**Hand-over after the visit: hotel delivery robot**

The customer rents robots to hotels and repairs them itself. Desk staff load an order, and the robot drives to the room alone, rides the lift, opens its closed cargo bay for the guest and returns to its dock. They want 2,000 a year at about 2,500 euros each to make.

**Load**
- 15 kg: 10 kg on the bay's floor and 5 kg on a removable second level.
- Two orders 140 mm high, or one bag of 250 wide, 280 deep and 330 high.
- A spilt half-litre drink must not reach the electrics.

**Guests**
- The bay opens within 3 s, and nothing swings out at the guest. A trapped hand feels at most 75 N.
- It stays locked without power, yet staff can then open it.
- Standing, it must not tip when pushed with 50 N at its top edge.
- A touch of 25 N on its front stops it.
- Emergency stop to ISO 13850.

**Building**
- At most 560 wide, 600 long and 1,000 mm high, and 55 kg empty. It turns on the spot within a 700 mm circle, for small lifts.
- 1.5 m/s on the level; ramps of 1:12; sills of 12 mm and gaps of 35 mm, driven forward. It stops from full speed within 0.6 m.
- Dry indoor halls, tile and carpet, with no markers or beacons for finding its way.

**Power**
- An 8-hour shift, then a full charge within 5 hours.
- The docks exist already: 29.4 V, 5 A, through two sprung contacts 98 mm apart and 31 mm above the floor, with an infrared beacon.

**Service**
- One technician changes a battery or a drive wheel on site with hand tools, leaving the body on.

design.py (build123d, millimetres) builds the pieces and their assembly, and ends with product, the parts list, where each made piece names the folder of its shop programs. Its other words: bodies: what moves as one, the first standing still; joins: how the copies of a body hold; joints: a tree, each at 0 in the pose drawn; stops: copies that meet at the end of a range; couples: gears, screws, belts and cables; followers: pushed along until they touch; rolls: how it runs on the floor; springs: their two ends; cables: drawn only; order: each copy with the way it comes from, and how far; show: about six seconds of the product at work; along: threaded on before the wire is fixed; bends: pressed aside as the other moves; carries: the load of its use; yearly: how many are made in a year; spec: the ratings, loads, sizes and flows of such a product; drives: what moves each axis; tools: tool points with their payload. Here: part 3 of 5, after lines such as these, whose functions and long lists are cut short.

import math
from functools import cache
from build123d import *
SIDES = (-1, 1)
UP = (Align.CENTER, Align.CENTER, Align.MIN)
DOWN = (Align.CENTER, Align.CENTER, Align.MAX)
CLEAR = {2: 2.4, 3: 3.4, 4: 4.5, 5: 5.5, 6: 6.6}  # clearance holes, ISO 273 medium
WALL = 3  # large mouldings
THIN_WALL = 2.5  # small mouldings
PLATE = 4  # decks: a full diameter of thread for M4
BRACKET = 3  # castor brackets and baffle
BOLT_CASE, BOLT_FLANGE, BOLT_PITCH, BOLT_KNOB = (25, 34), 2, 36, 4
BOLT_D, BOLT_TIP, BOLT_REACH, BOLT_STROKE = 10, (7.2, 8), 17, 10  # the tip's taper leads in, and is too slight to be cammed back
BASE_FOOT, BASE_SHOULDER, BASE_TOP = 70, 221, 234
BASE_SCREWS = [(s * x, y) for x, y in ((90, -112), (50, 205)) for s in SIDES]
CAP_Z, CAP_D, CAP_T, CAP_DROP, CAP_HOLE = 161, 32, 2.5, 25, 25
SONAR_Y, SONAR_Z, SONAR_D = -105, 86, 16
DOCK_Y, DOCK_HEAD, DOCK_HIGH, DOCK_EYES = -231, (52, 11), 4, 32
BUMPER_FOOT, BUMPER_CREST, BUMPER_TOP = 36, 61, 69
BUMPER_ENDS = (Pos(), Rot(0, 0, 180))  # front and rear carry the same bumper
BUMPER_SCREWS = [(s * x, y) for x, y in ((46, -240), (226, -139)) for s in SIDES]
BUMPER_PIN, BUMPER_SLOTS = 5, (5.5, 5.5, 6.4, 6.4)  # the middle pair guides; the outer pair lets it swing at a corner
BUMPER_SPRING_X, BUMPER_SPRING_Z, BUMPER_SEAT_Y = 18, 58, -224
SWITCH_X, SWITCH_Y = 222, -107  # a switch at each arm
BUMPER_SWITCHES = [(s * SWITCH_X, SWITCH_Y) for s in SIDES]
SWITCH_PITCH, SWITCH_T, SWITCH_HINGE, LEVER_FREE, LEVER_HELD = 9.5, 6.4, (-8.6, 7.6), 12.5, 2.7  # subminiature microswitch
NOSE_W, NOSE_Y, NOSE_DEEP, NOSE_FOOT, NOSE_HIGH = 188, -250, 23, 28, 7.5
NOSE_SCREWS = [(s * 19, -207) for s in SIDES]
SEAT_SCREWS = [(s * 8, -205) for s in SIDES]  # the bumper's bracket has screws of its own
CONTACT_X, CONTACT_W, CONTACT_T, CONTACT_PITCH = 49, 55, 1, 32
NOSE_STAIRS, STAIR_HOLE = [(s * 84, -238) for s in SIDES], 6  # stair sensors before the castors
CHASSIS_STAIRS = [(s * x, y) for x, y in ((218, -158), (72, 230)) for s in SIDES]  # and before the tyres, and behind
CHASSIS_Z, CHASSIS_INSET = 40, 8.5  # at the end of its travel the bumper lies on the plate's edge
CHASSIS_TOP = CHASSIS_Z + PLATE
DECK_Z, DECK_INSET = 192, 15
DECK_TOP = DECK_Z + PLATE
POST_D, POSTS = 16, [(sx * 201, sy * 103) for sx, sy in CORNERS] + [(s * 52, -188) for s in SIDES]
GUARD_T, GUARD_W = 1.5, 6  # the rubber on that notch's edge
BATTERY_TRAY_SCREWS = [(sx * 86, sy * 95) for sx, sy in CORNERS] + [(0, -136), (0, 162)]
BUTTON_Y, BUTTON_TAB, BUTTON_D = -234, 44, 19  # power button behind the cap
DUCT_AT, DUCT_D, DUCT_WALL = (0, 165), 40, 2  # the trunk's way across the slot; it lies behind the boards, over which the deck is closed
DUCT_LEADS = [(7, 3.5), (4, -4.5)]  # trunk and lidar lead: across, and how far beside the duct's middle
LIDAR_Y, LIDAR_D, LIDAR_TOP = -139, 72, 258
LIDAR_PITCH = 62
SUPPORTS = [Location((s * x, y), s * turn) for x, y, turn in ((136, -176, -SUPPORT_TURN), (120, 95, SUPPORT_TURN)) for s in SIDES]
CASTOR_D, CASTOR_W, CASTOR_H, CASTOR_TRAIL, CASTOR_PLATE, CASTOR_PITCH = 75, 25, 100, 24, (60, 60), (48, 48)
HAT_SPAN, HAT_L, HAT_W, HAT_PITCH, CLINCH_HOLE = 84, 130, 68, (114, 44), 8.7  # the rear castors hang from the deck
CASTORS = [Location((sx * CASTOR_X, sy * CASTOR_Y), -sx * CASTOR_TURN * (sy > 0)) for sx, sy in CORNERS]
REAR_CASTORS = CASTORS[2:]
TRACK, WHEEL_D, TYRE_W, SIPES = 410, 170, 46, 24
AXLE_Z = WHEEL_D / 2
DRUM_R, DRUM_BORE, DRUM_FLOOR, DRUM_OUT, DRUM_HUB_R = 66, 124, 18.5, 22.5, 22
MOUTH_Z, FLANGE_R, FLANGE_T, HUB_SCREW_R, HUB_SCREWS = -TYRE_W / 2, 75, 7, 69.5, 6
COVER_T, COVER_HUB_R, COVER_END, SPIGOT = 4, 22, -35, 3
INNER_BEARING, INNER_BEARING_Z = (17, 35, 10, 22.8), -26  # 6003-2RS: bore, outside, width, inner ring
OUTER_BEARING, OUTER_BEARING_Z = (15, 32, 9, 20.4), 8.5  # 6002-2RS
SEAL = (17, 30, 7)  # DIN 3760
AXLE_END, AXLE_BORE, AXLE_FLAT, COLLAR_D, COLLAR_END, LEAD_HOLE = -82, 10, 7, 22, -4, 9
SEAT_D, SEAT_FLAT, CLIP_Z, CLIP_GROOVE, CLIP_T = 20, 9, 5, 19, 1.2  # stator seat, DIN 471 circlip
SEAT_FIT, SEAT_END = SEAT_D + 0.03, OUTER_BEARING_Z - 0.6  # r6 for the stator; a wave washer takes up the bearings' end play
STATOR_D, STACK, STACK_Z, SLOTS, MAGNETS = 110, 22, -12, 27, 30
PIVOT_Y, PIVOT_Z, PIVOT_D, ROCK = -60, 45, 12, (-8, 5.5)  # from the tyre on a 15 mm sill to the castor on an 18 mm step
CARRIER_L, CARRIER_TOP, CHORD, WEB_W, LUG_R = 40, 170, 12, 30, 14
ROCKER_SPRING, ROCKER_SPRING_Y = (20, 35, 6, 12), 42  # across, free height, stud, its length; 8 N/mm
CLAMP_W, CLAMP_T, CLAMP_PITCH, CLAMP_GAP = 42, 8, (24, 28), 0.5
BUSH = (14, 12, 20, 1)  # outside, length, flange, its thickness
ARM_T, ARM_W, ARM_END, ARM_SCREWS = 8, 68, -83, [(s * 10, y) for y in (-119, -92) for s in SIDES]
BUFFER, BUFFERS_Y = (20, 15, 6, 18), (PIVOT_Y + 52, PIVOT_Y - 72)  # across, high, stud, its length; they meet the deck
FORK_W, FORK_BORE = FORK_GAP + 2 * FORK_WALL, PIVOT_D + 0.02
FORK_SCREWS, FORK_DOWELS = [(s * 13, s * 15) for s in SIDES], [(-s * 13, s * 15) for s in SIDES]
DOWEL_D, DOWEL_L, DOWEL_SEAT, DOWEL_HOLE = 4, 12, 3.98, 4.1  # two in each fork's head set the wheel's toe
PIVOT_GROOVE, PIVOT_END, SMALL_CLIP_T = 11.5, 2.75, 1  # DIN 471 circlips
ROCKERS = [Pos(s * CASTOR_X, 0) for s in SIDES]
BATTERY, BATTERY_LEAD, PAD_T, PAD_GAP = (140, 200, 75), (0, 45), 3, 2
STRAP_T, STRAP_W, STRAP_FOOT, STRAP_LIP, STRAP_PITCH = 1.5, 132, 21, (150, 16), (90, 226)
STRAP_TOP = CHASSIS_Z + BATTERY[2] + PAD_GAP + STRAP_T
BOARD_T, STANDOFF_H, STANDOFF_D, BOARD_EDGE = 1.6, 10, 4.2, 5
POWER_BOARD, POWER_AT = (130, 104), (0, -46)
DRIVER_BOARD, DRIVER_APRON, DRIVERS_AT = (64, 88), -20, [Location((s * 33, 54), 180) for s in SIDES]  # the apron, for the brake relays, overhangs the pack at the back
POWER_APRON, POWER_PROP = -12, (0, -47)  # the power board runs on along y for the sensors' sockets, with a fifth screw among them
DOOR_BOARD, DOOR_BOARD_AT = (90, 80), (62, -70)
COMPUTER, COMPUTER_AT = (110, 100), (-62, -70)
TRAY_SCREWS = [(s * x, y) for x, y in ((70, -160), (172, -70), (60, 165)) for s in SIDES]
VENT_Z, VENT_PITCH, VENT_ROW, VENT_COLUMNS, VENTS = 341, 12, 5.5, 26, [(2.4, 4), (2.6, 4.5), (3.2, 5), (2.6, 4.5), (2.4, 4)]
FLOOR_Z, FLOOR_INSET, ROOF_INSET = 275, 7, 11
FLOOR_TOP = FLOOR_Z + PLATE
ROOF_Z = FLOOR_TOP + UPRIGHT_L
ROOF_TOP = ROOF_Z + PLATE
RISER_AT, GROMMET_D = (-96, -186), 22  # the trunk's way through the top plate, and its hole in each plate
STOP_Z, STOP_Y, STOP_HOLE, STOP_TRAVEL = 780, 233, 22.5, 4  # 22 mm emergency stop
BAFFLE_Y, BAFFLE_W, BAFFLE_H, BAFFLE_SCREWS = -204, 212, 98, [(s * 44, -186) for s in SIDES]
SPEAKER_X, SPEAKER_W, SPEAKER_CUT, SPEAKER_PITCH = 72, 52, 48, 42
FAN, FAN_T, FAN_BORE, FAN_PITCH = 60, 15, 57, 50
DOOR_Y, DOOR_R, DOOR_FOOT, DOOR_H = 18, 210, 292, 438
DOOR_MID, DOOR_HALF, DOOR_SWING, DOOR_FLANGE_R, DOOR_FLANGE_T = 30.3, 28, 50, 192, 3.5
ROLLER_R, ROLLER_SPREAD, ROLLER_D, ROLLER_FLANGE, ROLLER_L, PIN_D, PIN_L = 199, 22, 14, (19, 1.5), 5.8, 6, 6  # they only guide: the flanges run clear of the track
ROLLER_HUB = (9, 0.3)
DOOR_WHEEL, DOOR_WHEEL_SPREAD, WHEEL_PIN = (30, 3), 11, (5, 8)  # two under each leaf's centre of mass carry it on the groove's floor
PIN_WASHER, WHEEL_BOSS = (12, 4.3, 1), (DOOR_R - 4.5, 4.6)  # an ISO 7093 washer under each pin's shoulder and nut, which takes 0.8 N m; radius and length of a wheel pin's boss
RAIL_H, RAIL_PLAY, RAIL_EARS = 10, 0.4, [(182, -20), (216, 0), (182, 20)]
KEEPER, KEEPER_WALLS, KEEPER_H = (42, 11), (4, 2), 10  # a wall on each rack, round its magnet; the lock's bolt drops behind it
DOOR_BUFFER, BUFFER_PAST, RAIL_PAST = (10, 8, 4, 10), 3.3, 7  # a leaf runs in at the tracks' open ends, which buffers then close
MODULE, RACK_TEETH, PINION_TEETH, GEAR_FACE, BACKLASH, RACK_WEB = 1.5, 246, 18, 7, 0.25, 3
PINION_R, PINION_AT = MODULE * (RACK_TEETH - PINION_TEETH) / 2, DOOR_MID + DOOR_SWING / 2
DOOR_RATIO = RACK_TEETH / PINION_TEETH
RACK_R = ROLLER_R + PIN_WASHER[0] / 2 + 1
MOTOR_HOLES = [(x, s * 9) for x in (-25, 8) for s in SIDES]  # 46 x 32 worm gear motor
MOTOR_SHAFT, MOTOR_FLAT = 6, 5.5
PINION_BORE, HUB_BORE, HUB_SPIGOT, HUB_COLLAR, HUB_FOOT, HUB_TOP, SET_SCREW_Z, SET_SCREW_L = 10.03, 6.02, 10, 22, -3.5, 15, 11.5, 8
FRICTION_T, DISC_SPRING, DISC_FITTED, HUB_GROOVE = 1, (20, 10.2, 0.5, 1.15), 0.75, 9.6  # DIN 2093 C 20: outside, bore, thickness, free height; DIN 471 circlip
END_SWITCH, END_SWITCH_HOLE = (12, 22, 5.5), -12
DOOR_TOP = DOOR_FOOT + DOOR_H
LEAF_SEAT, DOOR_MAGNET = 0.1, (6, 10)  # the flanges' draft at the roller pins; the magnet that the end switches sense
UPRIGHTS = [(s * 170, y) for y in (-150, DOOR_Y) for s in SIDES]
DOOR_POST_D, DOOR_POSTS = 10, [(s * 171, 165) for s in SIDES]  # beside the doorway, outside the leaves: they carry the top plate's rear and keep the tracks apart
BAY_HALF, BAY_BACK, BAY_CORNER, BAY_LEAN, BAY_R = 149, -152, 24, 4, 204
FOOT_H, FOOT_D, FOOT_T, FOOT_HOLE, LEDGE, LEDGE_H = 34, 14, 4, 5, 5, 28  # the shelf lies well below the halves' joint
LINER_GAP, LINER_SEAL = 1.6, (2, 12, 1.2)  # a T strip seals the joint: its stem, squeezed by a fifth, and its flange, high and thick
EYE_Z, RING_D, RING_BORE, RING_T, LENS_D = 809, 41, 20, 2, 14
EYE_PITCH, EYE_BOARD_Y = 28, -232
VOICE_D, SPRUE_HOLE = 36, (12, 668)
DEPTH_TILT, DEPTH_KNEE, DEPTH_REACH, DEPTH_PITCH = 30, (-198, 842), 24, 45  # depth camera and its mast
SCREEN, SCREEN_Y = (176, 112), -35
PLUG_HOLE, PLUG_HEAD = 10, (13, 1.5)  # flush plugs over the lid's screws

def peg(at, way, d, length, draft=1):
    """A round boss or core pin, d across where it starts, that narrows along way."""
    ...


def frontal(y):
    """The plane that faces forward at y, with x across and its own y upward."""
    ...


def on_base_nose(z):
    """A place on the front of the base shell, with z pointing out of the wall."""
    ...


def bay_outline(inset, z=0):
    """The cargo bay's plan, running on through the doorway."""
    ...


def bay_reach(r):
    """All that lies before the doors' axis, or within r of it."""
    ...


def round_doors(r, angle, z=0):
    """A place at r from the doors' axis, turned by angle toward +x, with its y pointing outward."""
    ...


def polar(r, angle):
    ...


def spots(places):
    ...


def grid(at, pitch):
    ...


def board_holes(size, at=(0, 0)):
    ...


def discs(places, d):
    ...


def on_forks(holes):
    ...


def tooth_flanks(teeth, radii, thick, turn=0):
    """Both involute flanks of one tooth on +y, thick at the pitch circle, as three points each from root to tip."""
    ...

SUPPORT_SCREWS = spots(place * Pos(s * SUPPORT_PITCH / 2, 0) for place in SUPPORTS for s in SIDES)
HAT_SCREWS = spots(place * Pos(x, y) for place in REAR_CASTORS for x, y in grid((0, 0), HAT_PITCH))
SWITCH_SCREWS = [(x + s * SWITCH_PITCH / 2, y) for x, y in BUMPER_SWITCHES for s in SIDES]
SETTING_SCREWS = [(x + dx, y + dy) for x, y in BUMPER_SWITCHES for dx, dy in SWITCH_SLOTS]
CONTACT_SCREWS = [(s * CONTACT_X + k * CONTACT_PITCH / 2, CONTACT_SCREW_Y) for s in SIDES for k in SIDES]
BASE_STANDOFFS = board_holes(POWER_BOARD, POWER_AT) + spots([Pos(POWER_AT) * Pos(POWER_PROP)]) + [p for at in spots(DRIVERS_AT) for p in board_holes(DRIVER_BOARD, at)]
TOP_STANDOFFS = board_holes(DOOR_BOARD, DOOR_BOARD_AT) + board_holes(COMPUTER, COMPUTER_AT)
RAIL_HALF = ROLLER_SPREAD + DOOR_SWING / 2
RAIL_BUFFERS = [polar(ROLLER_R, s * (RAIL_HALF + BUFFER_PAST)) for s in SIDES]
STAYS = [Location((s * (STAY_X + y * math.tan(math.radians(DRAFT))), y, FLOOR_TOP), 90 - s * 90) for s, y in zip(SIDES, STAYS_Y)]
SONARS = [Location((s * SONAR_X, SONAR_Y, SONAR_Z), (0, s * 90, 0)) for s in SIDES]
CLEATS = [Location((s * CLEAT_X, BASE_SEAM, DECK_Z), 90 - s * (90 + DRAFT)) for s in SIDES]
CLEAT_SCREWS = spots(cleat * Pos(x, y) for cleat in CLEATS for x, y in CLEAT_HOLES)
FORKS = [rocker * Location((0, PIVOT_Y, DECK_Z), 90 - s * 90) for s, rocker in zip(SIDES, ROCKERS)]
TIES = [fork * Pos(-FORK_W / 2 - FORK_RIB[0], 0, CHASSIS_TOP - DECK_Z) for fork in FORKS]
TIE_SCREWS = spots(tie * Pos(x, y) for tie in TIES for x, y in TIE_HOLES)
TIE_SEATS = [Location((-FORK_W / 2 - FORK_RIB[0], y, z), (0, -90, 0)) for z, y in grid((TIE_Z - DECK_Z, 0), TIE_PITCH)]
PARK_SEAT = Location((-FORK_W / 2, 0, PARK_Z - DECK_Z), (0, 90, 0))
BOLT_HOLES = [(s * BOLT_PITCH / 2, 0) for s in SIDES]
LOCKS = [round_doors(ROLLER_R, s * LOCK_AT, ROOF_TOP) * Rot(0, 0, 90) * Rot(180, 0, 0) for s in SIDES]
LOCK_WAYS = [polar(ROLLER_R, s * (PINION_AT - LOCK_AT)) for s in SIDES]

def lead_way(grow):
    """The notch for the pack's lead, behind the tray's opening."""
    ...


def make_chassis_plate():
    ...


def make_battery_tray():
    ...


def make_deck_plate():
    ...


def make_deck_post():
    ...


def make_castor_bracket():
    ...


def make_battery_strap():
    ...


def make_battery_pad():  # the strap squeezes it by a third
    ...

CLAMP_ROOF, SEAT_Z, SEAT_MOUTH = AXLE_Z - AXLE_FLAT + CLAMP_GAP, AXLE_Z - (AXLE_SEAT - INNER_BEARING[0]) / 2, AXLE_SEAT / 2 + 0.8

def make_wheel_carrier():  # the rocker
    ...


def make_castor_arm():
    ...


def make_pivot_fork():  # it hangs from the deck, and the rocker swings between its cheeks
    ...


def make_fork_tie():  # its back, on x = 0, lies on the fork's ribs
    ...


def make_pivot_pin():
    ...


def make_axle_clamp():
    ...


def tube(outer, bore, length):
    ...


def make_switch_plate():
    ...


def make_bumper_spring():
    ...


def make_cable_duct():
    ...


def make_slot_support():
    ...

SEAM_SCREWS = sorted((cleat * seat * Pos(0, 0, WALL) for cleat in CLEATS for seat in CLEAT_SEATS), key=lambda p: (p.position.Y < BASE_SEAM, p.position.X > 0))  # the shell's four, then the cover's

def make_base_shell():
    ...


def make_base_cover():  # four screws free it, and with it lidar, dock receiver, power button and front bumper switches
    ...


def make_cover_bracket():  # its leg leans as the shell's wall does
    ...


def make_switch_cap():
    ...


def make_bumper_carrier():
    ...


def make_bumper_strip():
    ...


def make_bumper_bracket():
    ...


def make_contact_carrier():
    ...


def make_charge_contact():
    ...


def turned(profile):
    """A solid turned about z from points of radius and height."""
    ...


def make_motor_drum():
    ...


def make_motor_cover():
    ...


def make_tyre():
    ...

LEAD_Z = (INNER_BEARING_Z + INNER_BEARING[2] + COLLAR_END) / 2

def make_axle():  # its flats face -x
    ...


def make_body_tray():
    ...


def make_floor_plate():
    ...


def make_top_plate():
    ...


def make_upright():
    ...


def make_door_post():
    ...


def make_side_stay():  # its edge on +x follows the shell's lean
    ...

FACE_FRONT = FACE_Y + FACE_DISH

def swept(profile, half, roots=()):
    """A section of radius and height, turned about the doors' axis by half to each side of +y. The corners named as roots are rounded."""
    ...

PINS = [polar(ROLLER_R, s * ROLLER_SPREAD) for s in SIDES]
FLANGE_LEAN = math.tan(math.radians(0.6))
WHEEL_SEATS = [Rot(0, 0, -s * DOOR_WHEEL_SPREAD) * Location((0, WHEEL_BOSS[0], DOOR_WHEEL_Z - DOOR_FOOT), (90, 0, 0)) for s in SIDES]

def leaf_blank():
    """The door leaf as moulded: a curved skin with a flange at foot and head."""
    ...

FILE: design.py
def make_door_leaf():
    with BuildPart() as leaf:
        add(leaf_blank())
        with Locations(*PINS):
            Hole(4.1 / 2, 2 * DOOR_H)
        with Locations(*WHEEL_SEATS):
            Hole(4.1 / 2, 2 * WALL)
    return leaf.part


LIP, LIP_WALL = (8.2, 5), 1  # a hollow edge that gives


def make_door_lip():
    with BuildPart() as lip:
        with BuildSketch():
            add(lip_section())
        extrude(amount=DOOR_H - 8)
    return lip.part


def lip_section():
    with BuildSketch() as section:
        Rectangle(*LIP, align=(Align.MIN, Align.CENTER))
        fillet(section.vertices().group_by(Axis.X)[-1], 2.2)
        with Locations((LIP[0] / 2, 0)):
            SlotOverall(LIP[0] - 2 * LIP_WALL, LIP[1] - 2 * LIP_WALL, mode=Mode.SUBTRACT)
    return section.sketch.face()


def make_door_rack():  # inner teeth, with a gap on +y
    pitch, step = MODULE * RACK_TEETH / 2, 360 / RACK_TEETH
    radii, count = (pitch - 0.85 * MODULE, pitch, pitch + 1.25 * MODULE), int(DOOR_HALF / step - 0.5)
    with BuildPart() as rack:
        rim = ROLLER_R - ROLLER_FLANGE[0] / 2 - 0.8
        add(swept([(radii[0], 0), (RACK_R, 0), (RACK_R, RACK_WEB), (rim + 0.1, RACK_WEB), (rim, GEAR_FACE), (radii[0], GEAR_FACE)], DOOR_HALF))
        with BuildSketch():
            for k in range(-count, count + 1):
                left, right = tooth_flanks(RACK_TEETH, (radii[0] - 0.5, *radii[1:]), (math.pi * MODULE + BACKLASH) / 2, k * step)
                Polygon(left[0], right[0], right[2], left[2], align=None)
        extrude(amount=GEAR_FACE, mode=Mode.SUBTRACT)
        with Locations(*PINS):
            Hole(4.1 / 2)
        with Locations((0, ROLLER_R, RACK_WEB)):  # the magnet's seat
            Cylinder(DOOR_MAGNET[0] / 2 + 0.05, 1, align=DOWN, mode=Mode.SUBTRACT)
        for (end, side), mode, taper in (((0, 0), Mode.ADD, 0.6), (KEEPER_WALLS, Mode.SUBTRACT, -0.6)):  # the keeper
            with BuildSketch(Plane.XY.offset(RACK_WEB)):
                Circle(ROLLER_R + KEEPER[1] / 2 - side)
                Circle(ROLLER_R - KEEPER[1] / 2 + side, mode=Mode.SUBTRACT)
                Rectangle(KEEPER[0] - 2 * end, DOOR_R, align=(Align.CENTER, Align.MIN), mode=Mode.INTERSECT)
            extrude(amount=KEEPER_H, taper=taper, mode=mode)
    return rack.part


def make_door_pinion():  # a tooth on +y
    pitch, step = MODULE * PINION_TEETH / 2, 360 / PINION_TEETH
    root, radii = pitch - 1.25 * MODULE, (pitch * math.cos(math.radians(20)), pitch + 0.1 * MODULE, pitch + MODULE)
    with BuildPart() as pinion:
        with BuildSketch():
            Circle(root)
            with BuildLine():
                left, right = tooth_flanks(PINION_TEETH, radii, (math.pi * MODULE - BACKLASH) / 2)
                ThreePointArc(*left)
                ThreePointArc(*right)
                Line(left[2], right[2])
                Polyline(left[0], (left[0][0], root - 1), (right[0][0], root - 1), right[0])
            tooth = make_face(mode=Mode.PRIVATE)
            with PolarLocations(0, PINION_TEETH):
                add(tooth)
        extrude(amount=GEAR_FACE)
        with Locations((0, 0, GEAR_FACE)):
            CounterSinkHole(PINION_BORE / 2, PINION_BORE / 2 + 0.4, counter_sink_angle=90)
    return pinion.part


def make_clutch_hub():  # the set screw toward +y
    bore, spigot, collar, face, edge = HUB_BORE / 2, HUB_SPIGOT / 2, HUB_COLLAR / 2, GEAR_FACE + FRICTION_T, 0.4
    with BuildPart() as hub:
        add(turned([(bore, HUB_FOOT), (spigot - edge, HUB_FOOT), (spigot, HUB_FOOT + edge), (spigot, face), (collar, face), (collar, HUB_TOP), (bore + edge, HUB_TOP), (bore, HUB_TOP - edge)]))
        with Locations((0, 0, -DISC_FITTED - SMALL_CLIP_T)):
            add(tube(HUB_COLLAR, HUB_GROOVE, SMALL_CLIP_T + 0.1), mode=Mode.SUBTRACT)
        with Locations(Location((0, 0, SET_SCREW_Z), (-90, 0, 0))):  # tapped
            Cylinder(4 / 2, HUB_COLLAR, align=UP, mode=Mode.SUBTRACT)
    return hub.part


def make_door_wheel():
    (d, wide), bore, long = DOOR_WHEEL, WHEEL_PIN[0] / 2 + 0.1, WHEEL_PIN[1] - 0.2
    return turned([(bore, 0), (d / 2, 0), (d / 2, wide - 0.5), (d / 2 - 0.5, wide), (bore + 2.6, wide), (bore + 2, wide + 0.6), (bore + 1.9, long), (bore, long)])


def make_door_roller():
    r, flange, bore = ROLLER_D / 2, ROLLER_FLANGE, PIN_D / 2 + 0.1
    hub, relief = ROLLER_HUB[0] / 2, ROLLER_HUB[1]
    return turned([(bore, 0), (hub, 0), (hub + relief, relief), (flange[0] / 2, relief), (flange[0] / 2, flange[1]), (r, flange[1]), (r - 0.04, ROLLER_L - 0.4), (r - 0.4, ROLLER_L), (bore, ROLLER_L)])


def make_door_track():
    groove, half = (ROLLER_D + RAIL_PLAY) / 2, RAIL_HALF + RAIL_PAST
    flank = [(groove + THIN_WALL, 0), (groove + THIN_WALL - 0.2, RAIL_H), (groove + 0.05, RAIL_H), (groove - 0.05, THIN_WALL)]
    with BuildPart() as track:
        add(swept([(ROLLER_R + r, z) for r, z in flank] + [(ROLLER_R - r, z) for r, z in reversed(flank)], half, [(ROLLER_R + s * groove, THIN_WALL) for s in SIDES]))
        with BuildSketch():
            for r, angle in RAIL_EARS:
                with Locations(Rot(0, 0, -angle) * Pos(0, r + math.copysign(3, ROLLER_R - r))):
                    SlotCenterToCenter(6, 10, rotation=90)
            add(discs([polar(*ear) for ear in RAIL_EARS], CLEAR[3]), mode=Mode.SUBTRACT)
        extrude(amount=THIN_WALL)
        add([peg((*polar(ROLLER_R, s * (half + 1)), RAIL_H), (0, 0, -1), 2 * groove + 4, RAIL_H - THIN_WALL) for s in SIDES], mode=Mode.SUBTRACT)  # flared mouths
        with Locations(*RAIL_BUFFERS):
            Hole(CLEAR[4] / 2)
    return track.part


def make_lock_track():  # the same moulding, drilled for the bolt of either door
    with BuildPart() as track:
        add(make_door_track())
        with Locations(*LOCK_WAYS):
            Hole((BOLT_D + 1) / 2)
    return track.part


def bare_board(size, apron=0, props=()):
    with BuildPart() as board:
        with BuildSketch():
            with Locations((0, apron / 2)):
                RectangleRounded(size[0], size[1] + abs(apron), 3)
            add(discs([*board_holes(size), *props], 3.2), mode=Mode.SUBTRACT)
        extrude(amount=BOARD_T)
    return board.part


def make_power_board():
    return bare_board(POWER_BOARD, POWER_APRON, [POWER_PROP])


def make_wheel_driver():
    return bare_board(DRIVER_BOARD, DRIVER_APRON)


def make_door_board():
    return bare_board(DOOR_BOARD)


# ---------------------------------------------------------------- bought parts unless said

HEADS = {"ISO4762": {2: (3.8, 2), 3: (5.5, 3), 4: (7, 4), 5: (8.5, 5), 6: (10, 6)}, "ISO7380": {3: (5.7, 1.65), 4: (7.6, 2.2), 6: (10.5, 3.3)}, "TAPPING": {2.2: (4.2, 1.8), 3.5: (6.6, 2.9)}}


@cache
def make_screw(standard, d, length):
    across, high = HEADS[standard][d]
    crown = 0.9 if standard == "ISO4762" else 0.6
    point = (0.1 * d, 0.8 * d) if standard == "TAPPING" else (0.38 * d, 0.12 * d)
    with BuildPart() as screw:
        add(turned([(0, -length), (point[0], -length), (d / 2, point[1] - length), (d / 2, 0), (across / 2, 0), (across / 2, high * (2 * crown - 0.9)), (across / 2 * crown, high), (0, high)]))
        with BuildSketch(Plane.XY.offset(high)):
            if standard == "TAPPING":
                Rectangle(0.9 * d, 0.2 * d)
                Rectangle(0.2 * d, 0.9 * d)
            else:
                RegularPolygon((0.4 if standard == "ISO4762" else 0.31) * d, 6, major_radius=False)
        extrude(amount=-0.55 * high, mode=Mode.SUBTRACT)
    return screw.part


def make_shoulder_screw(d, length, thread, head, high=3):
    with BuildPart() as screw:
        add(turned([(0, -thread), (1.6, -thread), (2, 0.4 - thread), (2, 0), (d / 2 - 0.01, 0), (d / 2 - 0.01, length), (head / 2, length), (head / 2, length + high), (0, length + high)]))
        with BuildSketch(Plane.XY.offset(length + high)):
            RegularPolygon(1.5, 6, major_radius=False)
        extrude(amount=-2, mode=Mode.SUBTRACT)
    return screw.part


def make_nut(d, flats, high):
    with BuildPart() as nut:
        with BuildSketch():
            RegularPolygon(flats / 2, 6, major_radius=False)
            Circle(d / 2, mode=Mode.SUBTRACT)
        extrude(amount=high)
    return nut.part


def make_lock_nut():
    with BuildPart() as nut:
        add(make_nut(4, 7, 3.2))
        add(turned([(2, 3.2), (3.3, 3.2), (3.3, 4.4), (2.8, 5), (2, 5)]))
    return nut.part


def make_clinch_nut():
    return turned([(3, -0.9), (CLINCH_HOLE / 2, -0.9), (CLINCH_HOLE / 2, 0), (5.5, 0), (5.5, 4), (3, 4)])


def make_dowel():
    with BuildPart() as dowel:
        Cylinder(DOWEL_D / 2, DOWEL_L, align=UP)
        chamfer(dowel.edges().filter_by(GeomType.CIRCLE), 0.4)
    return dowel.part


def make_buffer(d, high, stud, length):
    return turned([(0, -length), (stud / 2 - 0.5, -length), (stud / 2, 0.5 - length), (stud / 2, 0), (d / 2, 0), (0.4 * d, high), (0, high)])


def make_disc_spring():
    outside, bore, t, high = DISC_SPRING
    return turned([(bore / 2, 0), (outside / 2, high - t), (outside / 2, high), (bore / 2, t)])


def make_insert():
    return turned([(2, -FOOT_T), (FOOT_HOLE / 2, -FOOT_T), (FOOT_HOLE / 2, 0), (2, 0)])


def make_set_screw():
    with BuildPart() as screw:
        add(turned([(0, -SET_SCREW_L), (1.55, -SET_SCREW_L), (2, 0.5 - SET_SCREW_L), (2, 0), (0, 0)]))
        with BuildSketch():
            RegularPolygon(1, 6, major_radius=False)
        extrude(amount=-2, mode=Mode.SUBTRACT)
    return screw.part


def make_hole_plug():
    shank, (head, high) = PLUG_HOLE / 2 - 0.05, PLUG_HEAD
    with BuildPart() as plug:
        add(turned([(0, high), (head / 2 - 0.3, high), (head / 2, high - 0.3), (head / 2, 0), (shank, 0), (shank, -0.4), (shank + 0.35, -3.8), (shank - 0.5, -9), (shank - 1.05, -9), (shank - 1.05, 0), (0, 0)]))
        with Locations((0, 0, -0.8)), PolarLocations(0, 2, angular_range=180):  # four fingers
            Box(head, 1.2, 9, align=DOWN, mode=Mode.SUBTRACT)
    return plug.part


def make_bearing_rings(bore, outside, width, split):
    r, big, c = bore / 2, outside / 2, 0.3
    return (turned([(r + c, 0), (split / 2, 0), (split / 2, width), (r + c, width), (r, width - c), (r, c)]),
            turned([(split / 2 + 0.1, 0), (big - c, 0), (big, c), (big, width - c), (big - c, width), (split / 2 + 0.1, width)]))


def make_bush():
    outside, length, flange, t = BUSH
    r, seat = PIVOT_D / 2 + 0.03, outside / 2 + 0.04  # sold oversize for an H7 seat; the bore is drawn as it is once pressed in, E10
    return turned([(r, t), (flange / 2, t), (flange / 2, 0), (seat, 0), (seat, t - length + 0.8), (seat - 0.35, t - length), (r, t - length)])


def make_shaft_seal():
    lip, r, wide = SEAL[0] / 2, SEAL[1] / 2 + 0.1, SEAL[2]  # its rubber case is sold oversize
    return turned([(lip + 1, 0), (r, 0), (r, wide), (r - 1.5, wide), (r - 1.5, 1.5), (lip + 2.5, 1.5), (lip + 2.5, wide - 1.5), (lip + 0.8, wide - 1.5), (lip, wide - 2.3), (lip, wide - 2.7), (lip + 1, 2)])


def make_circlip(groove, t, wide):
    with BuildPart() as clip:
        with BuildSketch():
            with Locations((wide / 4, 0)):
                Circle(groove / 2 + wide)
            with Locations(*[(-groove / 2 - 0.6 * wide, s * (wide + 1.2)) for s in SIDES]):
                Circle(wide)
                Circle(wide / 3, mode=Mode.SUBTRACT)
            Circle(groove / 2, mode=Mode.SUBTRACT)
            Rectangle(groove, 2, align=(Align.MAX, Align.CENTER), mode=Mode.SUBTRACT)
        extrude(amount=t)
    return clip.part


WEB = (0, 3)  # the stator's spider, between hub and laminations


def make_stator():
    r = STATOR_D / 2
    with BuildPart() as stator:
        with BuildSketch(Plane.XY.offset(STACK_Z)):  # laminations
            Circle(r)
            with PolarLocations(r - 8, SLOTS, start_angle=180 / SLOTS):
                Rectangle(16.5, 2, mode=Mode.SUBTRACT)
        extrude(amount=STACK)
        with Locations((0, 0, STACK_Z + STACK / 2)), PolarLocations(r - 9, SLOTS):  # coils
            Box(12, 7, STACK + 9)
        Cylinder(r - 21, 2 * TYRE_W, mode=Mode.SUBTRACT)
        add(turned([(0, COLLAR_END), (15, COLLAR_END), (15, WEB[0]), (r - 20, WEB[0]), (r - 20, WEB[1]), (15, WEB[1]), (15, CLIP_Z), (0, CLIP_Z)]))
        with BuildSketch(Plane.XY.offset(COLLAR_END)):
            Circle(SEAT_D / 2)
            with Locations((-SEAT_FLAT, 0)):
                Rectangle(SEAT_D, SEAT_D, align=(Align.MAX, Align.CENTER), mode=Mode.SUBTRACT)
        extrude(amount=CLIP_Z - COLLAR_END, mode=Mode.SUBTRACT)
        with Locations((0, 0, COLLAR_END)):
            Cone(SEAT_D / 2 + 0.6, SEAT_D / 2 - 1.2, 1.8, align=UP, mode=Mode.SUBTRACT)
        with PolarLocations(24, 6):  # the spider's holes; the encoder's lead passes one
            Hole(4.5, WEB[1])
    return stator.part


def make_magnet_ring():
    with BuildPart() as ring:
        with BuildSketch(Plane.XY.offset(STACK_Z - 1)):
            Circle(DRUM_BORE / 2 - 0.03)
            Circle(STATOR_D / 2 + 0.6, mode=Mode.SUBTRACT)
            with PolarLocations(STATOR_D / 2, MAGNETS):
                Rectangle(7, 1.2, mode=Mode.SUBTRACT)
        extrude(amount=STACK + 2)
        chamfer(ring.edges().filter_by(GeomType.CIRCLE).group_by(SortBy.RADIUS)[-1], 0.5)
    return ring.part


def make_encoder_reader():
    with BuildPart() as reader:
        add(tube(60, 32, BOARD_T))
        with Locations((0, 0, BOARD_T)), PolarLocations(19.5, 3):
            Box(4, 4, 1, align=UP)
    return reader.part


def make_castor_plate():
    with BuildPart() as plate:
        with BuildSketch():
            RectangleRounded(*CASTOR_PLATE, 5)
            add(discs(grid((0, 0), CASTOR_PITCH), CLEAR[6]), mode=Mode.SUBTRACT)
        extrude(amount=-2)
        add(turned([(0, -2), (14, -2), (18, -5.8), (4, -5.8), (4, -12.2), (6, -12.2), (4, -14), (0, -14)]))  # upper race and king pin
    return plate.part


CASTOR_AXLE = (0, CASTOR_TRAIL, CASTOR_D / 2 - CASTOR_H)


def make_castor_fork():
    gap = CASTOR_W + 4
    with BuildPart() as fork:
        with BuildSketch(Plane.YZ):
            with Locations(CASTOR_AXLE[1:]):
                Circle(8)
            with Locations((0, -14)):
                Rectangle(40, 8)
            make_hull()
        extrude(amount=gap / 2 + 2, both=True)
        with Locations((0, 0, -12)):
            Box(gap, 4 * CASTOR_D, CASTOR_H, align=DOWN, mode=Mode.SUBTRACT)
        with Locations((0, 0, -10)):  # lower race
            Cone(20, 18, 4, align=UP)
        Hole(4.1, 14)
        with Locations(CASTOR_AXLE):
            Cylinder(3, gap + 4, rotation=(0, 90, 0))
        for side in SIDES:
            with BuildSketch(Plane((side * (gap / 2 + 2), *CASTOR_AXLE[1:]), z_dir=(side, 0, 0))):
                RegularPolygon(5, 6, major_radius=False)
            extrude(amount=4)
    return fork.part


def make_castor_wheel():
    r, half = CASTOR_D / 2, CASTOR_W / 2
    flank = [(3.1, half + 1.8), (8, half + 1.8), (8, 4), (r - 9, 4), (r - 8, half), (r - 3, half), (r - 0.8, half - 2), (r, half - 5)]
    return turned(flank + [(x, -z) for x, z in reversed(flank)])


def make_battery():
    with BuildPart() as pack:
        Box(*BATTERY, align=UP)
        fillet(pack.edges(), 4)
    return pack.part


def make_lidar():  # its head shows in the slot
    high = LIDAR_TOP - DECK_TOP
    with BuildPart() as lidar:
        with BuildSketch():
            RectangleRounded(LIDAR_D, LIDAR_D, 5)
            add(discs(grid((0, 0), (LIDAR_PITCH, LIDAR_PITCH)), 3), mode=Mode.SUBTRACT)  # tapped
        extrude(amount=4)
        add(turned([(0, 0), (LIDAR_D / 2, 0), (LIDAR_D / 2, high - 19), (LIDAR_D / 2 - 1.5, high - 18), (LIDAR_D / 2 - 3.5, high - 3), (LIDAR_D / 2 - 6, high), (0, high)]))
    return lidar.part


def make_sonar():  # its face shows on the base's side
    r = SONAR_D / 2
    return turned([(0, -18), (r - 2, -18), (r - 1, -8), (r + 0.6, -WALL - 0.6), (r + 0.1, -WALL - 0.6), (r + 0.1, 0.5), (r + 1.5, 0.5), (r + 1.5, 3), (r, 4.5), (0, 4.5)])


def make_stair_sensor():
    with BuildPart() as sensor:
        Box(10, 14, 4, align=UP)
        Cylinder(2.8, 2, align=DOWN)
    return sensor.part


def make_dock_receiver():  # its head shows on the base's deck
    with BuildPart() as receiver:
        Box(DOCK_HEAD[0] + 8, DOCK_HEAD[1] + 3, 8, align=DOWN)
        with BuildSketch():
            SlotOverall(DOCK_HEAD[0] - 0.3, DOCK_HEAD[1] - 0.3)
        extrude(amount=WALL + DOCK_HIGH)
        with BuildSketch(frontal(-DOCK_HEAD[1] / 2)):  # two eyes look ahead; the difference between them gives the dock's bearing
            with Locations((0, WALL + DOCK_HIGH / 2)), GridLocations(DOCK_EYES, 0, 2, 1):
                SlotOverall(8, DOCK_HIGH - 1.2)
        extrude(amount=-1, mode=Mode.SUBTRACT)
    return receiver.part


def make_switch_case():
    with BuildPart() as case:
        with BuildSketch():
            with Locations((0, 2.2)):
                Rectangle(19.8, 10.2)
            with GridLocations(SWITCH_PITCH, 0, 2, 1):
                Circle(2.35 / 2, mode=Mode.SUBTRACT)
            with Locations(SWITCH_HINGE):
                Circle(1.3)
        extrude(amount=SWITCH_T)
        with Locations((*SWITCH_HINGE, SWITCH_T / 2)):  # the lever's knuckle
            Cylinder(1.4, 3.8, mode=Mode.SUBTRACT)
            Cylinder(0.4, 3.8)
        with Locations(*[(x, -2.9, SWITCH_T / 2) for x in (-8, 0.8, 8)]):  # solder tags
            Box(0.5, 6.4, 3.2, align=(Align.CENTER, Align.MAX, Align.CENTER))
    return case.part


def make_switch_lever():
    with BuildPart() as lever:
        with BuildSketch(Plane.XY.offset(SWITCH_T / 2)):
            with Locations(Location(SWITCH_HINGE, LEVER_HELD)):
                Rectangle(16, 0.3, align=(Align.MIN, Align.MIN))
                Circle(0.8)
                Circle(0.45, mode=Mode.SUBTRACT)
        extrude(amount=1.8, both=True)
    return lever.part


def make_power_button_body():
    r = BUTTON_D / 2
    return turned([(0, -30), (r - 2, -30), (r - 2, -20), (r, -20), (r, 0), (r + 1.5, 0), (r + 1.5, 1), (r, 2), (r - 2, 2), (r - 2, -5), (0, -5)])


def make_power_button_cap():
    return turned([(0, -3), (BUTTON_D / 2 - 2.1, -3), (BUTTON_D / 2 - 2.1, 2), (0, 2.3)])


def make_stop_body():
    return turned([(0, -13), (11, -13), (11, 0), (14.75, 0), (14.75, 8), (13.5, 9), (9.1, 9), (9.1, 9 - STOP_TRAVEL - 2), (0, 9 - STOP_TRAVEL - 2)])


def make_stop_head():
    with BuildPart() as head:
        add(turned([(0, 7), (9, 7), (9, 15), (15, 15), (15, 28), (0, 28)]))
        fillet(head.edges().group_by(Axis.Z)[-1], 7)
    return head.part


def make_stop_nut():
    with BuildPart() as nut:
        add(tube(29, 22, 6))
        with PolarLocations(14.5, 12):
            Cylinder(1.4, 6, align=UP, mode=Mode.SUBTRACT)
    return nut.part


def make_stop_contacts():
    with BuildPart() as contacts:
        Box(29.5, 29.5, 6, align=DOWN)
        with GridLocations(10, 0, 2, 1):
            Box(9.7, 38, 34, align=DOWN)
    return contacts.part


def make_door_motor():
    with BuildPart() as motor:
        with BuildSketch():
            with Locations((-8.5, 0)):
                RectangleRounded(46, 32, 3)
        extrude(amount=-25)
        Cylinder(5, 0.8, align=UP)
        with Locations((-47, 0, -12.5)):
            Cylinder(12.2, 31, rotation=(0, 90, 0))
        with Locations((-68.5, 0, -12.5)):  # the encoder's cap, with the socket
            Cylinder(11.5, 12, rotation=(0, 90, 0))
        Hole(MOTOR_SHAFT / 2 + 0.05, 23)
        with Locations(*MOTOR_HOLES):
            Cylinder(3 / 2, 5, align=DOWN, mode=Mode.SUBTRACT)
    return motor.part


def make_door_motor_shaft():
    with BuildPart() as shaft:
        add(turned([(0, -22.9), (MOTOR_SHAFT / 2, -22.9), (MOTOR_SHAFT / 2, 13.6), (MOTOR_SHAFT / 2 - 0.4, 14), (0, 14)]))
        with Locations((0, -MOTOR_FLAT, 3)):
            Box(MOTOR_SHAFT, MOTOR_SHAFT, 11, align=UP, mode=Mode.SUBTRACT)
    return shaft.part


def make_bolt_case():
    d, long = BOLT_CASE
    with BuildPart() as case:
        with BuildSketch():
            SlotCenterToCenter(BOLT_PITCH, 10)
            add(discs(BOLT_HOLES, CLEAR[4]), mode=Mode.SUBTRACT)
        extrude(amount=-BOLT_FLANGE)
        Cylinder(d / 2, long, align=DOWN)
        Hole(BOLT_D / 2 + 0.05, long / 2 + BOLT_STROKE)
        Hole(2.05)
    return case.part


def make_shot_bolt():  # thrown; the knob on its stem draws it back by hand
    r, (tip, taper), long = BOLT_D / 2, BOLT_TIP, BOLT_CASE[1]
    return turned([(0, -long - BOLT_KNOB), (r + 1, -long - BOLT_KNOB), (r + 1, -long - BOLT_KNOB / 2), (3, -long - BOLT_KNOB / 2), (3, -long), (2, -long), (2, -long / 2), (r, -long / 2),
                   (r, BOLT_REACH - taper), (tip / 2, BOLT_REACH), (0, BOLT_REACH)])


def make_end_switch():
    with BuildPart() as switch:
        with BuildSketch():
            with Locations((0, END_SWITCH_HOLE / 2)):
                RectangleRounded(*END_SWITCH[:2], 2)
            with Locations((0, END_SWITCH_HOLE)):
                Circle(CLEAR[3] / 2, mode=Mode.SUBTRACT)
        extrude(amount=END_SWITCH[2])
    return switch.part


def make_speaker():
    with BuildPart() as speaker:
        with BuildSketch():
            RectangleRounded(SPEAKER_W, SPEAKER_W, 5)
            add(discs(grid((0, 0), (SPEAKER_PITCH, SPEAKER_PITCH)), CLEAR[3]), mode=Mode.SUBTRACT)
        extrude(amount=1.5)
        add(turned([(0, 0), (SPEAKER_CUT / 2 - 0.5, 0), (SPEAKER_CUT / 2 - 0.5, -3), (14, -18), (20, -18), (20, -32), (0, -32)]))
        add(turned([(0, 1.5), (21, 1.5), (7, -9), (0, -6)]), mode=Mode.SUBTRACT)
    return speaker.part


def make_voice_speaker():
    r = VOICE_D / 2
    return turned([(0, -2), (r - 2.4, -0.7), (r - 2.4, 0), (r, 0), (r, -1.7), (14.5, -3.7), (8, -3.7), (8, -5.5), (0, -5.5)])


def make_fan_frame():
    with BuildPart() as frame:
        with BuildSketch():
            RectangleRounded(FAN, FAN, 4)
            add(discs([(0, 0)], FAN_BORE) + discs(grid((0, 0), (FAN_PITCH, FAN_PITCH)), 4.3), mode=Mode.SUBTRACT)
        extrude(amount=FAN_T)
        with BuildSketch():
            Circle(14.5)
            with PolarLocations(21, 3, start_angle=30):
                Rectangle(16, 3)
        extrude(amount=2.4)
        Cylinder(4, FAN_T - 3, align=UP)
    return frame.part


def make_fan_rotor():
    with BuildPart() as rotor:
        add(turned([(4.1, 2.6), (14.5, 2.6), (14.5, FAN_T - 0.5), (0, FAN_T - 0.5), (0, FAN_T - 2.9), (4.1, FAN_T - 2.9)]))
        with Locations((0, 0, 8.6)), PolarLocations(20, 7):
            Box(14, 13, 0.9, rotation=(40, 0, 0))
    return rotor.part


def make_computer():
    with BuildPart() as computer:
        add(bare_board(COMPUTER))
        with Locations((0, 0, BOARD_T)):
            Box(70, 62, 8, align=UP)
            with GridLocations(6, 0, 12, 1):  # heat sink
                Box(2, 62, 24, align=UP)
            with Locations((0, 6 - COMPUTER[1] / 2), (0, COMPUTER[1] / 2 - 6)), GridLocations(20, 0, 4, 1):  # sockets
                Box(15, 12, 14, align=UP)
    return computer.part


def make_display():  # its glass shows on the top
    with BuildPart() as display:
        Box(SCREEN[0] + 14, SCREEN[1] + 14, 5.5, align=DOWN)
        with BuildSketch():
            RectangleRounded(*SCREEN, 2.7)
        extrude(amount=THIN_WALL)
    return display.part


def make_depth_camera():
    with BuildPart() as camera:
        with BuildSketch():
            SlotOverall(90, 25)
        extrude(amount=25)
        with Locations(*[(x, 0, 25) for x in (-30, -10, 20, 32)]):
            Hole(4, 1)
        with GridLocations(DEPTH_PITCH, 0, 2, 1):
            Cylinder(3 / 2, 5, align=UP, mode=Mode.SUBTRACT)
    return camera.part


def make_eye_camera():  # its lens shows in the ring
    reach = EYE_BOARD_Y - FACE_FRONT
    with BuildPart() as camera:
        with BuildSketch():
            RectangleRounded(EYE_PITCH + 6, EYE_PITCH + 6, 2)
            add(discs(grid((0, 0), (EYE_PITCH, EYE_PITCH)), 2.5), mode=Mode.SUBTRACT)
        extrude(amount=-BOARD_T)
        Box(16, 16, 6, align=UP)
        add(turned([(0, 0), (LENS_D / 2, 0), (LENS_D / 2, reach), (LENS_D / 2 - 1.5, reach), (3, reach + 0.8), (0, reach + 1)]))
    return camera.part


def make_antenna():
    with BuildPart() as antenna:
        Box(14, 50, 1, align=DOWN)
    return antenna.part


def make_grommet(d, t):
    r = d / 2
    return turned([(r - 2.5, -2), (r, -2), (r + 1, 0), (r, 0), (r, t), (r + 2, t), (r + 2, t + 2), (r - 2.5, t + 2)])


def make_trunk_seal():  # a split grommet that closes on both leads
    with BuildPart() as seal:
        add(make_grommet(GROMMET_D, PLATE))
        with Locations((0, 0, PLATE / 2)):
            Cylinder(GROMMET_D / 2 - 1, PLATE + 4)
        for d, x in DUCT_LEADS:
            with Locations((x, 0)):
                Hole(d / 2)
    return seal.part


def make_edge_guard():
    with BuildPart() as guard:
        for grow, high in ((GUARD_W, GUARD_T), (0, -PLATE)):
            with BuildSketch():
                add(lead_way(grow))
                add(lead_way(-GUARD_T), mode=Mode.SUBTRACT)
            extrude(amount=high)
    return guard.part


def make_liner_seal():
    (stem, high, thick), wall = LINER_SEAL, -LEDGE - 0.2
    with BuildPart() as seal:
        for inset, tall in ((wall - WALL, stem), (wall, high)):
            with BuildSketch():
                add(Face(bay_outline(inset)))
                add(Face(bay_outline(wall + thick)), mode=Mode.SUBTRACT)
            extrude(amount=tall / 2, both=True)
        add(bay_reach(BAY_R), mode=Mode.INTERSECT)
    return seal.part


def make_lead_bush(hole, length):  # it guards the leads where they enter or leave the axle
    r = hole / 2 + 0.15
    return turned([(r - 1.1, -1.5), (r + 0.9, -1.5), (r + 0.9, 0), (r, 0), (r, length - 1), (r - 0.5, length), (r - 1.1, length)])


def make_door_magnet():
    with BuildPart() as magnet:
        Cylinder(DOOR_MAGNET[0] / 2, DOOR_MAGNET[1], align=UP)
    return magnet.part


# ---------------------------------------------------------------- places

OVER = Rot(180, 0, 0)
HANDS = ("right", "left")  # -x and +x, as the robot drives
WHEELS = [Plane((s * TRACK / 2, 0, AXLE_Z), (0, 0, 1), (s, 0, 0)).location for s in SIDES]
CASTOR_SEATS = [Pos(x, y, CASTOR_H) for x, y in spots(CASTORS)]
PIVOTS = [rocker * Location((0, PIVOT_Y, PIVOT_Z), (0, 90, 0)) for rocker in ROCKERS]
SWITCHES = [end * Location((s * SWITCH_X, SWITCH_Y, CHASSIS_TOP + PLATE + SWITCH_T * (s < 0)), (0, 90 - s * 90, 0)) for end in BUMPER_ENDS for s in SIDES]
LEAVES = [round_doors(0, s * DOOR_MID) for s in SIDES]
RACK_Z = DOOR_TOP - LEAF_SEAT
ON_WASHER, ON_DRAFT = Pos(0, 0, PIN_WASHER[2]), Pos(0, 0, FLANGE_LEAN * PIN_WASHER[0] / 4)
PIN_WASHERS = [leaf * seat for leaf in LEAVES for x, y in PINS for seat in (Pos(x, y, DOOR_FOOT + LEAF_SEAT) * OVER * ON_DRAFT, Pos(x, y, RACK_Z + RACK_WEB))]
NUT_WASHERS = [leaf * seat * ON_DRAFT for leaf in LEAVES for x, y in PINS for seat in (Pos(x, y, DOOR_FOOT + DOOR_FLANGE_T), Pos(x, y, DOOR_TOP - DOOR_FLANGE_T) * OVER)]
WHEEL_WASHERS = [leaf * Pos(0, 0, DOOR_FOOT) * seat for leaf in LEAVES for seat in WHEEL_SEATS]
NUT_WASHERS += [seat * Pos(0, 0, -WHEEL_BOSS[1]) * OVER for seat in WHEEL_WASHERS]
PIN_SEATS, PIN_NUTS, DOOR_WHEELS = ([seat * ON_WASHER for seat in seats] for seats in (PIN_WASHERS, NUT_WASHERS, WHEEL_WASHERS))
BOLTS = [fork * PARK_SEAT for fork in FORKS] + LOCKS
PINIONS = [round_doors(PINION_R, s * PINION_AT, DOOR_TOP) * Rot(0, 0, s * (PINION_AT - DOOR_MID) * DOOR_RATIO) for s in SIDES]
HUBS = [round_doors(PINION_R, s * PINION_AT, DOOR_TOP) * Rot(0, 0, 180) for s in SIDES]
SET_SCREWS = [hub * Location((0, MOTOR_FLAT - MOTOR_SHAFT / 2 + SET_SCREW_L, SET_SCREW_Z), (-90, 0, 0)) for hub in HUBS]
LINERS = [Pos(0, 0, FLOOR_TOP), Pos(0, 0, ROOF_Z) * Rot(0, 180, 0)]
BASE_BOARD_Z, TOP_BOARD_Z = STRAP_TOP - STRAP_T + STANDOFF_H, ROOF_Z + STANDOFF_H
BUTTON = (frontal(BUTTON_Y) * Pos(0, CAP_Z))
STOP = Location((0, STOP_Y, STOP_Z), (-90, 0, 0))

FAN_SEAT = frontal(BAFFLE_Y) * Pos(0, VENT_Z)
SPEAKERS = [FAN_SEAT * Pos(s * SPEAKER_X, 0) for s in SIDES]
EYE = frontal(EYE_BOARD_Y) * Pos(0, EYE_Z)


def at(places, z, turn=Pos()):
    return [Pos(x, y, z) * turn for x, y in places]


def copies(piece, places):
    return [place * piece for place in places]


def screws(size, places):
    standard, thread = size.split()
    d, length = map(float, thread.lstrip("M").split("x"))
    return copies(make_screw(standard, d, length), places)


# Screws that go into metal carry a dry locking patch
SCREWS = {"Hub screw": "ISO7380 M4x10", "Clamp screw": "ISO4762 M5x16", "Post screw": "ISO4762 M6x16", "Castor screw": "ISO7380 M6x10", "Chassis screw": "ISO7380 M4x8", "Strap screw": "ISO7380 M4x6", "Baffle screw": "ISO7380 M4x8", "Support screw": "ISO4762 M6x16",
          "Board screw": "ISO7380 M3x6", "Switch screw": "ISO4762 M2x10", "Spring guide": "ISO4762 M4x25", "Nose screw": "ISO7380 M4x20", "Contact screw": "ISO7380 M3x8",
          "Lidar screw": "ISO4762 M3x8", "Base screw": "ISO7380 M4x8", "Tray screw": "TAPPING 3.5x13", "Upright screw": "ISO4762 M5x16", "Track screw": "ISO7380 M3x6", "Motor screw": "ISO7380 M3x8",
          "End switch screw": "ISO7380 M3x10", "Liner screw": "ISO7380 M4x10", "Bracket screw": "ISO7380 M4x6", "Speaker screw": "ISO7380 M3x6", "Fan screw": "ISO7380 M3x20", "Depth camera screw": "ISO7380 M3x6",
          "Eye screw": "TAPPING 2.2x6.5", "Face screw": "TAPPING 3.5x13", "Shell screw": "TAPPING 3.5x13", "Lid screw": "ISO7380 M4x10", "Arm screw": "ISO4762 M6x20", "Stay screw": "ISO7380 M4x6",
          "Solenoid screw": "ISO7380 M4x6", "Cover screw": "ISO7380 M4x8", "Tie screw": "ISO4762 M4x12", "Door post screw": "ISO7380 M4x10"}

if __name__ == "__main__":
    inner_rings, outer_rings = make_bearing_rings(*INNER_BEARING), make_bearing_rings(*OUTER_BEARING)
    on_wheels = lambda z=0: [wheel * Pos(0, 0, z) for wheel in WHEELS]
    on_pivots = lambda z: [pivot * turn * Pos(0, 0, z) for pivot in PIVOTS for turn in (OVER, Pos())]
    on_hubs = lambda z: [hub * Pos(0, 0, z) for hub in HUBS]
    on_ends = lambda places: [end * place for end in BUMPER_ENDS for place in places]
    clamp_z = AXLE_Z - AXLE_FLAT - CLAMP_T
    chassis_screws = (at(HAT_SCREWS, DECK_Z - BRACKET, OVER) + at(SETTING_SCREWS, CHASSIS_TOP + PLATE) + at(BATTERY_TRAY_SCREWS, CHASSIS_Z - PLATE, OVER)
                      + at(SEAT_SCREWS, CHASSIS_TOP + PLATE) + at(TIE_SCREWS, CHASSIS_Z, OVER) + at(CLEAT_SCREWS, DECK_Z - BRACKET, OVER)
                      + [BUMPER_ENDS[1] * seat for seat in at(SETTING_SCREWS + SEAT_SCREWS, CHASSIS_TOP + PLATE)])
    assembly = Compound(children=[
        Pos(0, 0, CHASSIS_Z) * make_chassis_plate(),  # Chassis plate-1
        Pos(0, 0, DECK_Z) * make_deck_plate(),  # Deck plate-1
        *copies(make_deck_post(), at(POSTS, CHASSIS_TOP)),  # Deck post
        *copies(make_pivot_fork(), FORKS),  # Pivot fork
        *copies(make_fork_tie(), TIES),  # Fork tie
        *copies(make_bolt_case(), BOLTS),  # Bolt solenoid
        *copies(make_shot_bolt(), BOLTS),  # Shot bolt
        *screws(SCREWS["Solenoid screw"], [bolt * seat for bolt in BOLTS for seat in at(BOLT_HOLES, -BOLT_FLANGE, OVER)]),  # Solenoid screw
        *copies(make_dowel(), at(on_forks(FORK_DOWELS), DECK_TOP - DOWEL_L)),  # Fork dowel
        *copies(make_pivot_pin(), PIVOTS),  # Pivot pin
        *copies(make_circlip(PIVOT_GROOVE, SMALL_CLIP_T, 1.5), on_pivots(FORK_W / 2 + 0.15)),  # Pivot clip
        *screws(SCREWS["Post screw"], at(POSTS, CHASSIS_Z, OVER) + at(POSTS + on_forks(FORK_SCREWS), DECK_TOP)),  # Post screw
        *screws(SCREWS["Tie screw"], [fork * seat * Pos(0, 0, PLATE) for fork in FORKS for seat in TIE_SEATS]),  # Tie screw
        *copies(make_castor_bracket(), [Pos(0, 0, DECK_Z) * place * OVER for place in REAR_CASTORS]),  # Castor bracket
        *copies(make_castor_plate(), [Pos(0, 0, CASTOR_H) * place for place in CASTORS]),  # Castor plate
        *copies(make_castor_fork(), CASTOR_SEATS),  # Castor fork
        *copies(make_castor_wheel(), [seat * Location(CASTOR_AXLE, (0, 90, 0)) for seat in CASTOR_SEATS]),  # Castor wheel
        *screws(SCREWS["Castor screw"], [place * seat for place in CASTORS for seat in at(grid((0, 0), CASTOR_PITCH), CASTOR_H - 2, OVER)]),  # Castor screw
        *copies(make_clinch_nut(), [place * seat for place in REAR_CASTORS for seat in at(grid((0, 0), CASTOR_PITCH), CASTOR_H + BRACKET)]),  # Castor nut
        *screws(SCREWS["Chassis screw"], chassis_screws),  # Chassis screw
        *copies(make_axle(), on_wheels()),  # Axle
        *copies(make_lead_bush(AXLE_BORE, 10), on_wheels(AXLE_END)),  # Lead bush
        *copies(make_lead_bush(LEAD_HOLE, (COLLAR_D - AXLE_BORE) / 2), [wheel * Location((-COLLAR_D / 2, 0, 0), (0, 90, 0)) for wheel in on_wheels(LEAD_Z)]),  # Collar bush
        *copies(tube(SEAT_D, OUTER_BEARING[0] + 0.3, OUTER_BEARING_Z - SEAT_END), on_wheels(SEAT_END)),  # Wave washer
        *copies(make_stator(), on_wheels()),  # Stator
        *copies(make_circlip(CLIP_GROOVE, CLIP_T, 2.2), on_wheels(CLIP_Z)),  # Circlip
        *copies(make_encoder_reader(), on_wheels(WEB[1])),  # Encoder reader
        *copies(tube(2 * DRUM_HUB_R, 34, 2), on_wheels(OUTER_BEARING_Z - 2)),  # Encoder ring
        *copies(make_magnet_ring(), on_wheels()),  # Magnet ring
        *copies(make_motor_drum(), on_wheels()),  # Motor drum
        *copies(make_motor_cover(), on_wheels()),  # Motor cover
        *copies(make_tyre(), on_wheels()),  # Tyre
        *copies(inner_rings[0], on_wheels(INNER_BEARING_Z)),  # Cover bearing inner ring
        *copies(inner_rings[1], on_wheels(INNER_BEARING_Z)),  # Cover bearing outer ring
        *copies(outer_rings[0], on_wheels(OUTER_BEARING_Z)),  # Drum bearing inner ring
        *copies(outer_rings[1], on_wheels(OUTER_BEARING_Z)),  # Drum bearing outer ring
        *copies(make_shaft_seal(), on_wheels(COVER_END)),  # Shaft seal
        *screws(SCREWS["Hub screw"], [wheel * place * OVER for wheel in on_wheels(MOUTH_Z - COVER_T) for place in PolarLocations(HUB_SCREW_R, HUB_SCREWS)]),  # Hub screw
        *copies(make_wheel_carrier(), ROCKERS),  # Wheel carrier
        *copies(make_axle_clamp(), at(spots(ROCKERS), clamp_z)),  # Axle clamp
        *screws(SCREWS["Clamp screw"], at([p for rocker in spots(ROCKERS) for p in grid(rocker, CLAMP_PITCH)], clamp_z, OVER)),  # Clamp screw
        *copies(make_bush(), on_pivots(CARRIER_L / 2)),  # Bush
        *copies(make_castor_arm(), at(spots(ROCKERS), CASTOR_H)),  # Castor arm
        *screws(SCREWS["Arm screw"], [rocker * seat for rocker in ROCKERS for seat in at(ARM_SCREWS, CASTOR_H, OVER)]),  # Arm screw
        *copies(make_buffer(*BUFFER), [rocker * Pos(0, y, CARRIER_TOP) for rocker in ROCKERS for y in BUFFERS_Y]),  # Rocker buffer
        *copies(make_buffer(*ROCKER_SPRING), [rocker * Pos(0, ROCKER_SPRING_Y, CLAMP_ROOF) * OVER for rocker in ROCKERS]),  # Rocker spring
        Pos(0, 0, CHASSIS_TOP) * make_edge_guard(),  # Edge guard-1
        Pos(0, 0, CHASSIS_Z - PLATE) * make_battery_tray(),  # Battery tray-1
        Pos(0, 0, CHASSIS_Z) * make_battery(),  # Battery-1
        Pos(0, 0, STRAP_TOP - STRAP_T - PAD_T) * make_battery_pad(),  # Battery pad-1
        Pos(0, 0, CHASSIS_Z) * make_battery_strap(),  # Battery strap-1
        *screws(SCREWS["Strap screw"], at(grid((0, 0), STRAP_PITCH), CHASSIS_Z + STRAP_T)),  # Strap screw
        *copies(tube(STANDOFF_D, 3, STANDOFF_H), at(BASE_STANDOFFS, STRAP_TOP - STRAP_T) + at(TOP_STANDOFFS, ROOF_Z)),  # Standoff
        Pos(*POWER_AT, BASE_BOARD_Z) * make_power_board(),  # Power board-1
        *copies(make_wheel_driver(), [Pos(0, 0, BASE_BOARD_Z) * place for place in DRIVERS_AT]),  # Wheel driver
        *screws(SCREWS["Board screw"], at(BASE_STANDOFFS, BASE_BOARD_Z + BOARD_T) + at(TOP_STANDOFFS, TOP_BOARD_Z + BOARD_T)),  # Board screw
        *copies(make_bumper_carrier(), BUMPER_ENDS),  # Bumper carrier
        *copies(make_bumper_strip(), BUMPER_ENDS),  # Bumper strip
        *copies(make_shoulder_screw(BUMPER_PIN, CHASSIS_Z - BUMPER_FOOT, 5, 9), on_ends(at(BUMPER_SCREWS, CHASSIS_Z, OVER))),  # Bumper pin
        *copies(make_bumper_bracket(), on_ends([Pos(0, 0, CHASSIS_TOP)])),  # Bumper bracket
        *copies(make_bumper_spring(), on_ends([Location((s * BUMPER_SPRING_X, BUMPER_SEAT_Y, BUMPER_SPRING_Z), (90, 0, 0)) for s in SIDES])),  # Bumper spring
        *screws(SCREWS["Spring guide"], on_ends([Location((s * BUMPER_SPRING_X, BUMPER_SEAT_Y + PLATE, BUMPER_SPRING_Z), (-90, 0, 0)) for s in SIDES])),  # Spring guide
        *copies(make_switch_plate(), on_ends(at(BUMPER_SWITCHES, CHASSIS_TOP))),  # Switch plate
        *copies(make_switch_case(), SWITCHES),  # Bumper switch
        *copies(make_switch_lever(), SWITCHES),  # Bumper switch lever
        *screws(SCREWS["Switch screw"], on_ends(at(SWITCH_SCREWS, CHASSIS_TOP + PLATE + SWITCH_T))),  # Switch screw
        Pos() * make_contact_carrier(),  # Contact carrier-1
        *copies(make_charge_contact(), [Pos(s * CONTACT_X, NOSE_Y, NOSE_FOOT) for s in SIDES]),  # Charge contact
        *screws(SCREWS["Contact screw"], at(CONTACT_SCREWS, NOSE_FOOT - CONTACT_T, OVER)),  # Contact screw
        *copies(make_nut(3, 5.5, 2.4), at(CONTACT_SCREWS, NOSE_FOOT + 2)),  # Contact nut
        *copies(make_stair_sensor(), at(NOSE_STAIRS, NOSE_FOOT + 2) + at(CHASSIS_STAIRS, CHASSIS_TOP)),  # Stair sensor
        *screws(SCREWS["Nose screw"], at(NOSE_SCREWS, NOSE_FOOT, OVER)),  # Nose screw
        BUTTON * make_power_button_body(),  # Power button-1
        BUTTON * make_power_button_cap(),  # Power button cap-1
        BUTTON * Pos(0, 0, -PLATE - 3) * make_nut(BUTTON_D, 22, 3),  # Power button nut-1
        Pos(0, LIDAR_Y, DECK_TOP) * make_lidar(),  # Lidar-1
        *screws(SCREWS["Lidar screw"], at(grid((0, LIDAR_Y), (LIDAR_PITCH, LIDAR_PITCH)), DECK_Z, OVER)),  # Lidar screw
        *copies(make_slot_support(), [Pos(0, 0, DECK_TOP) * place for place in SUPPORTS]),  # Slot support
        *screws(SCREWS["Support screw"], at(SUPPORT_SCREWS, DECK_Z, OVER) + at(SUPPORT_SCREWS, FLOOR_TOP)),  # Support screw
        Pos(*DUCT_AT, DECK_TOP) * make_cable_duct(),  # Cable duct-1
        Pos() * make_base_shell(),  # Base shell-1
        *screws(SCREWS["Base screw"], at(BASE_SCREWS, DECK_TOP + WALL)),  # Base screw
        Pos() * make_base_cover(),  # Base cover-1
        *copies(make_cover_bracket(), CLEATS),  # Cover bracket
        *screws(SCREWS["Cover screw"], SEAM_SCREWS),  # Cover screw
        on_base_nose(CAP_Z) * make_switch_cap(),  # Switch cap-1
        *copies(make_sonar(), SONARS),  # Sonar
        Pos(0, DOCK_Y, BASE_TOP - WALL) * make_dock_receiver(),  # Dock receiver-1
        Pos() * make_body_tray(),  # Body tray-1
        Pos(0, 0, FLOOR_Z) * make_floor_plate(),  # Floor plate-1
        *screws(SCREWS["Tray screw"], at(TRAY_SCREWS, FLOOR_TOP)),  # Tray screw
        *copies(make_upright(), at(UPRIGHTS, FLOOR_TOP)),  # Upright
        *screws(SCREWS["Upright screw"], at(UPRIGHTS, FLOOR_Z, OVER) + at(UPRIGHTS, ROOF_TOP)),  # Upright screw
        *copies(make_door_post(), at(DOOR_POSTS, FLOOR_TOP)),  # Door post
        *screws(SCREWS["Door post screw"], at(DOOR_POSTS, FLOOR_Z, OVER) + at(DOOR_POSTS, ROOF_TOP)),  # Door post screw
        Pos(0, 0, ROOF_Z) * make_top_plate(),  # Top plate-1
        *copies(make_side_stay(), STAYS),  # Side stay
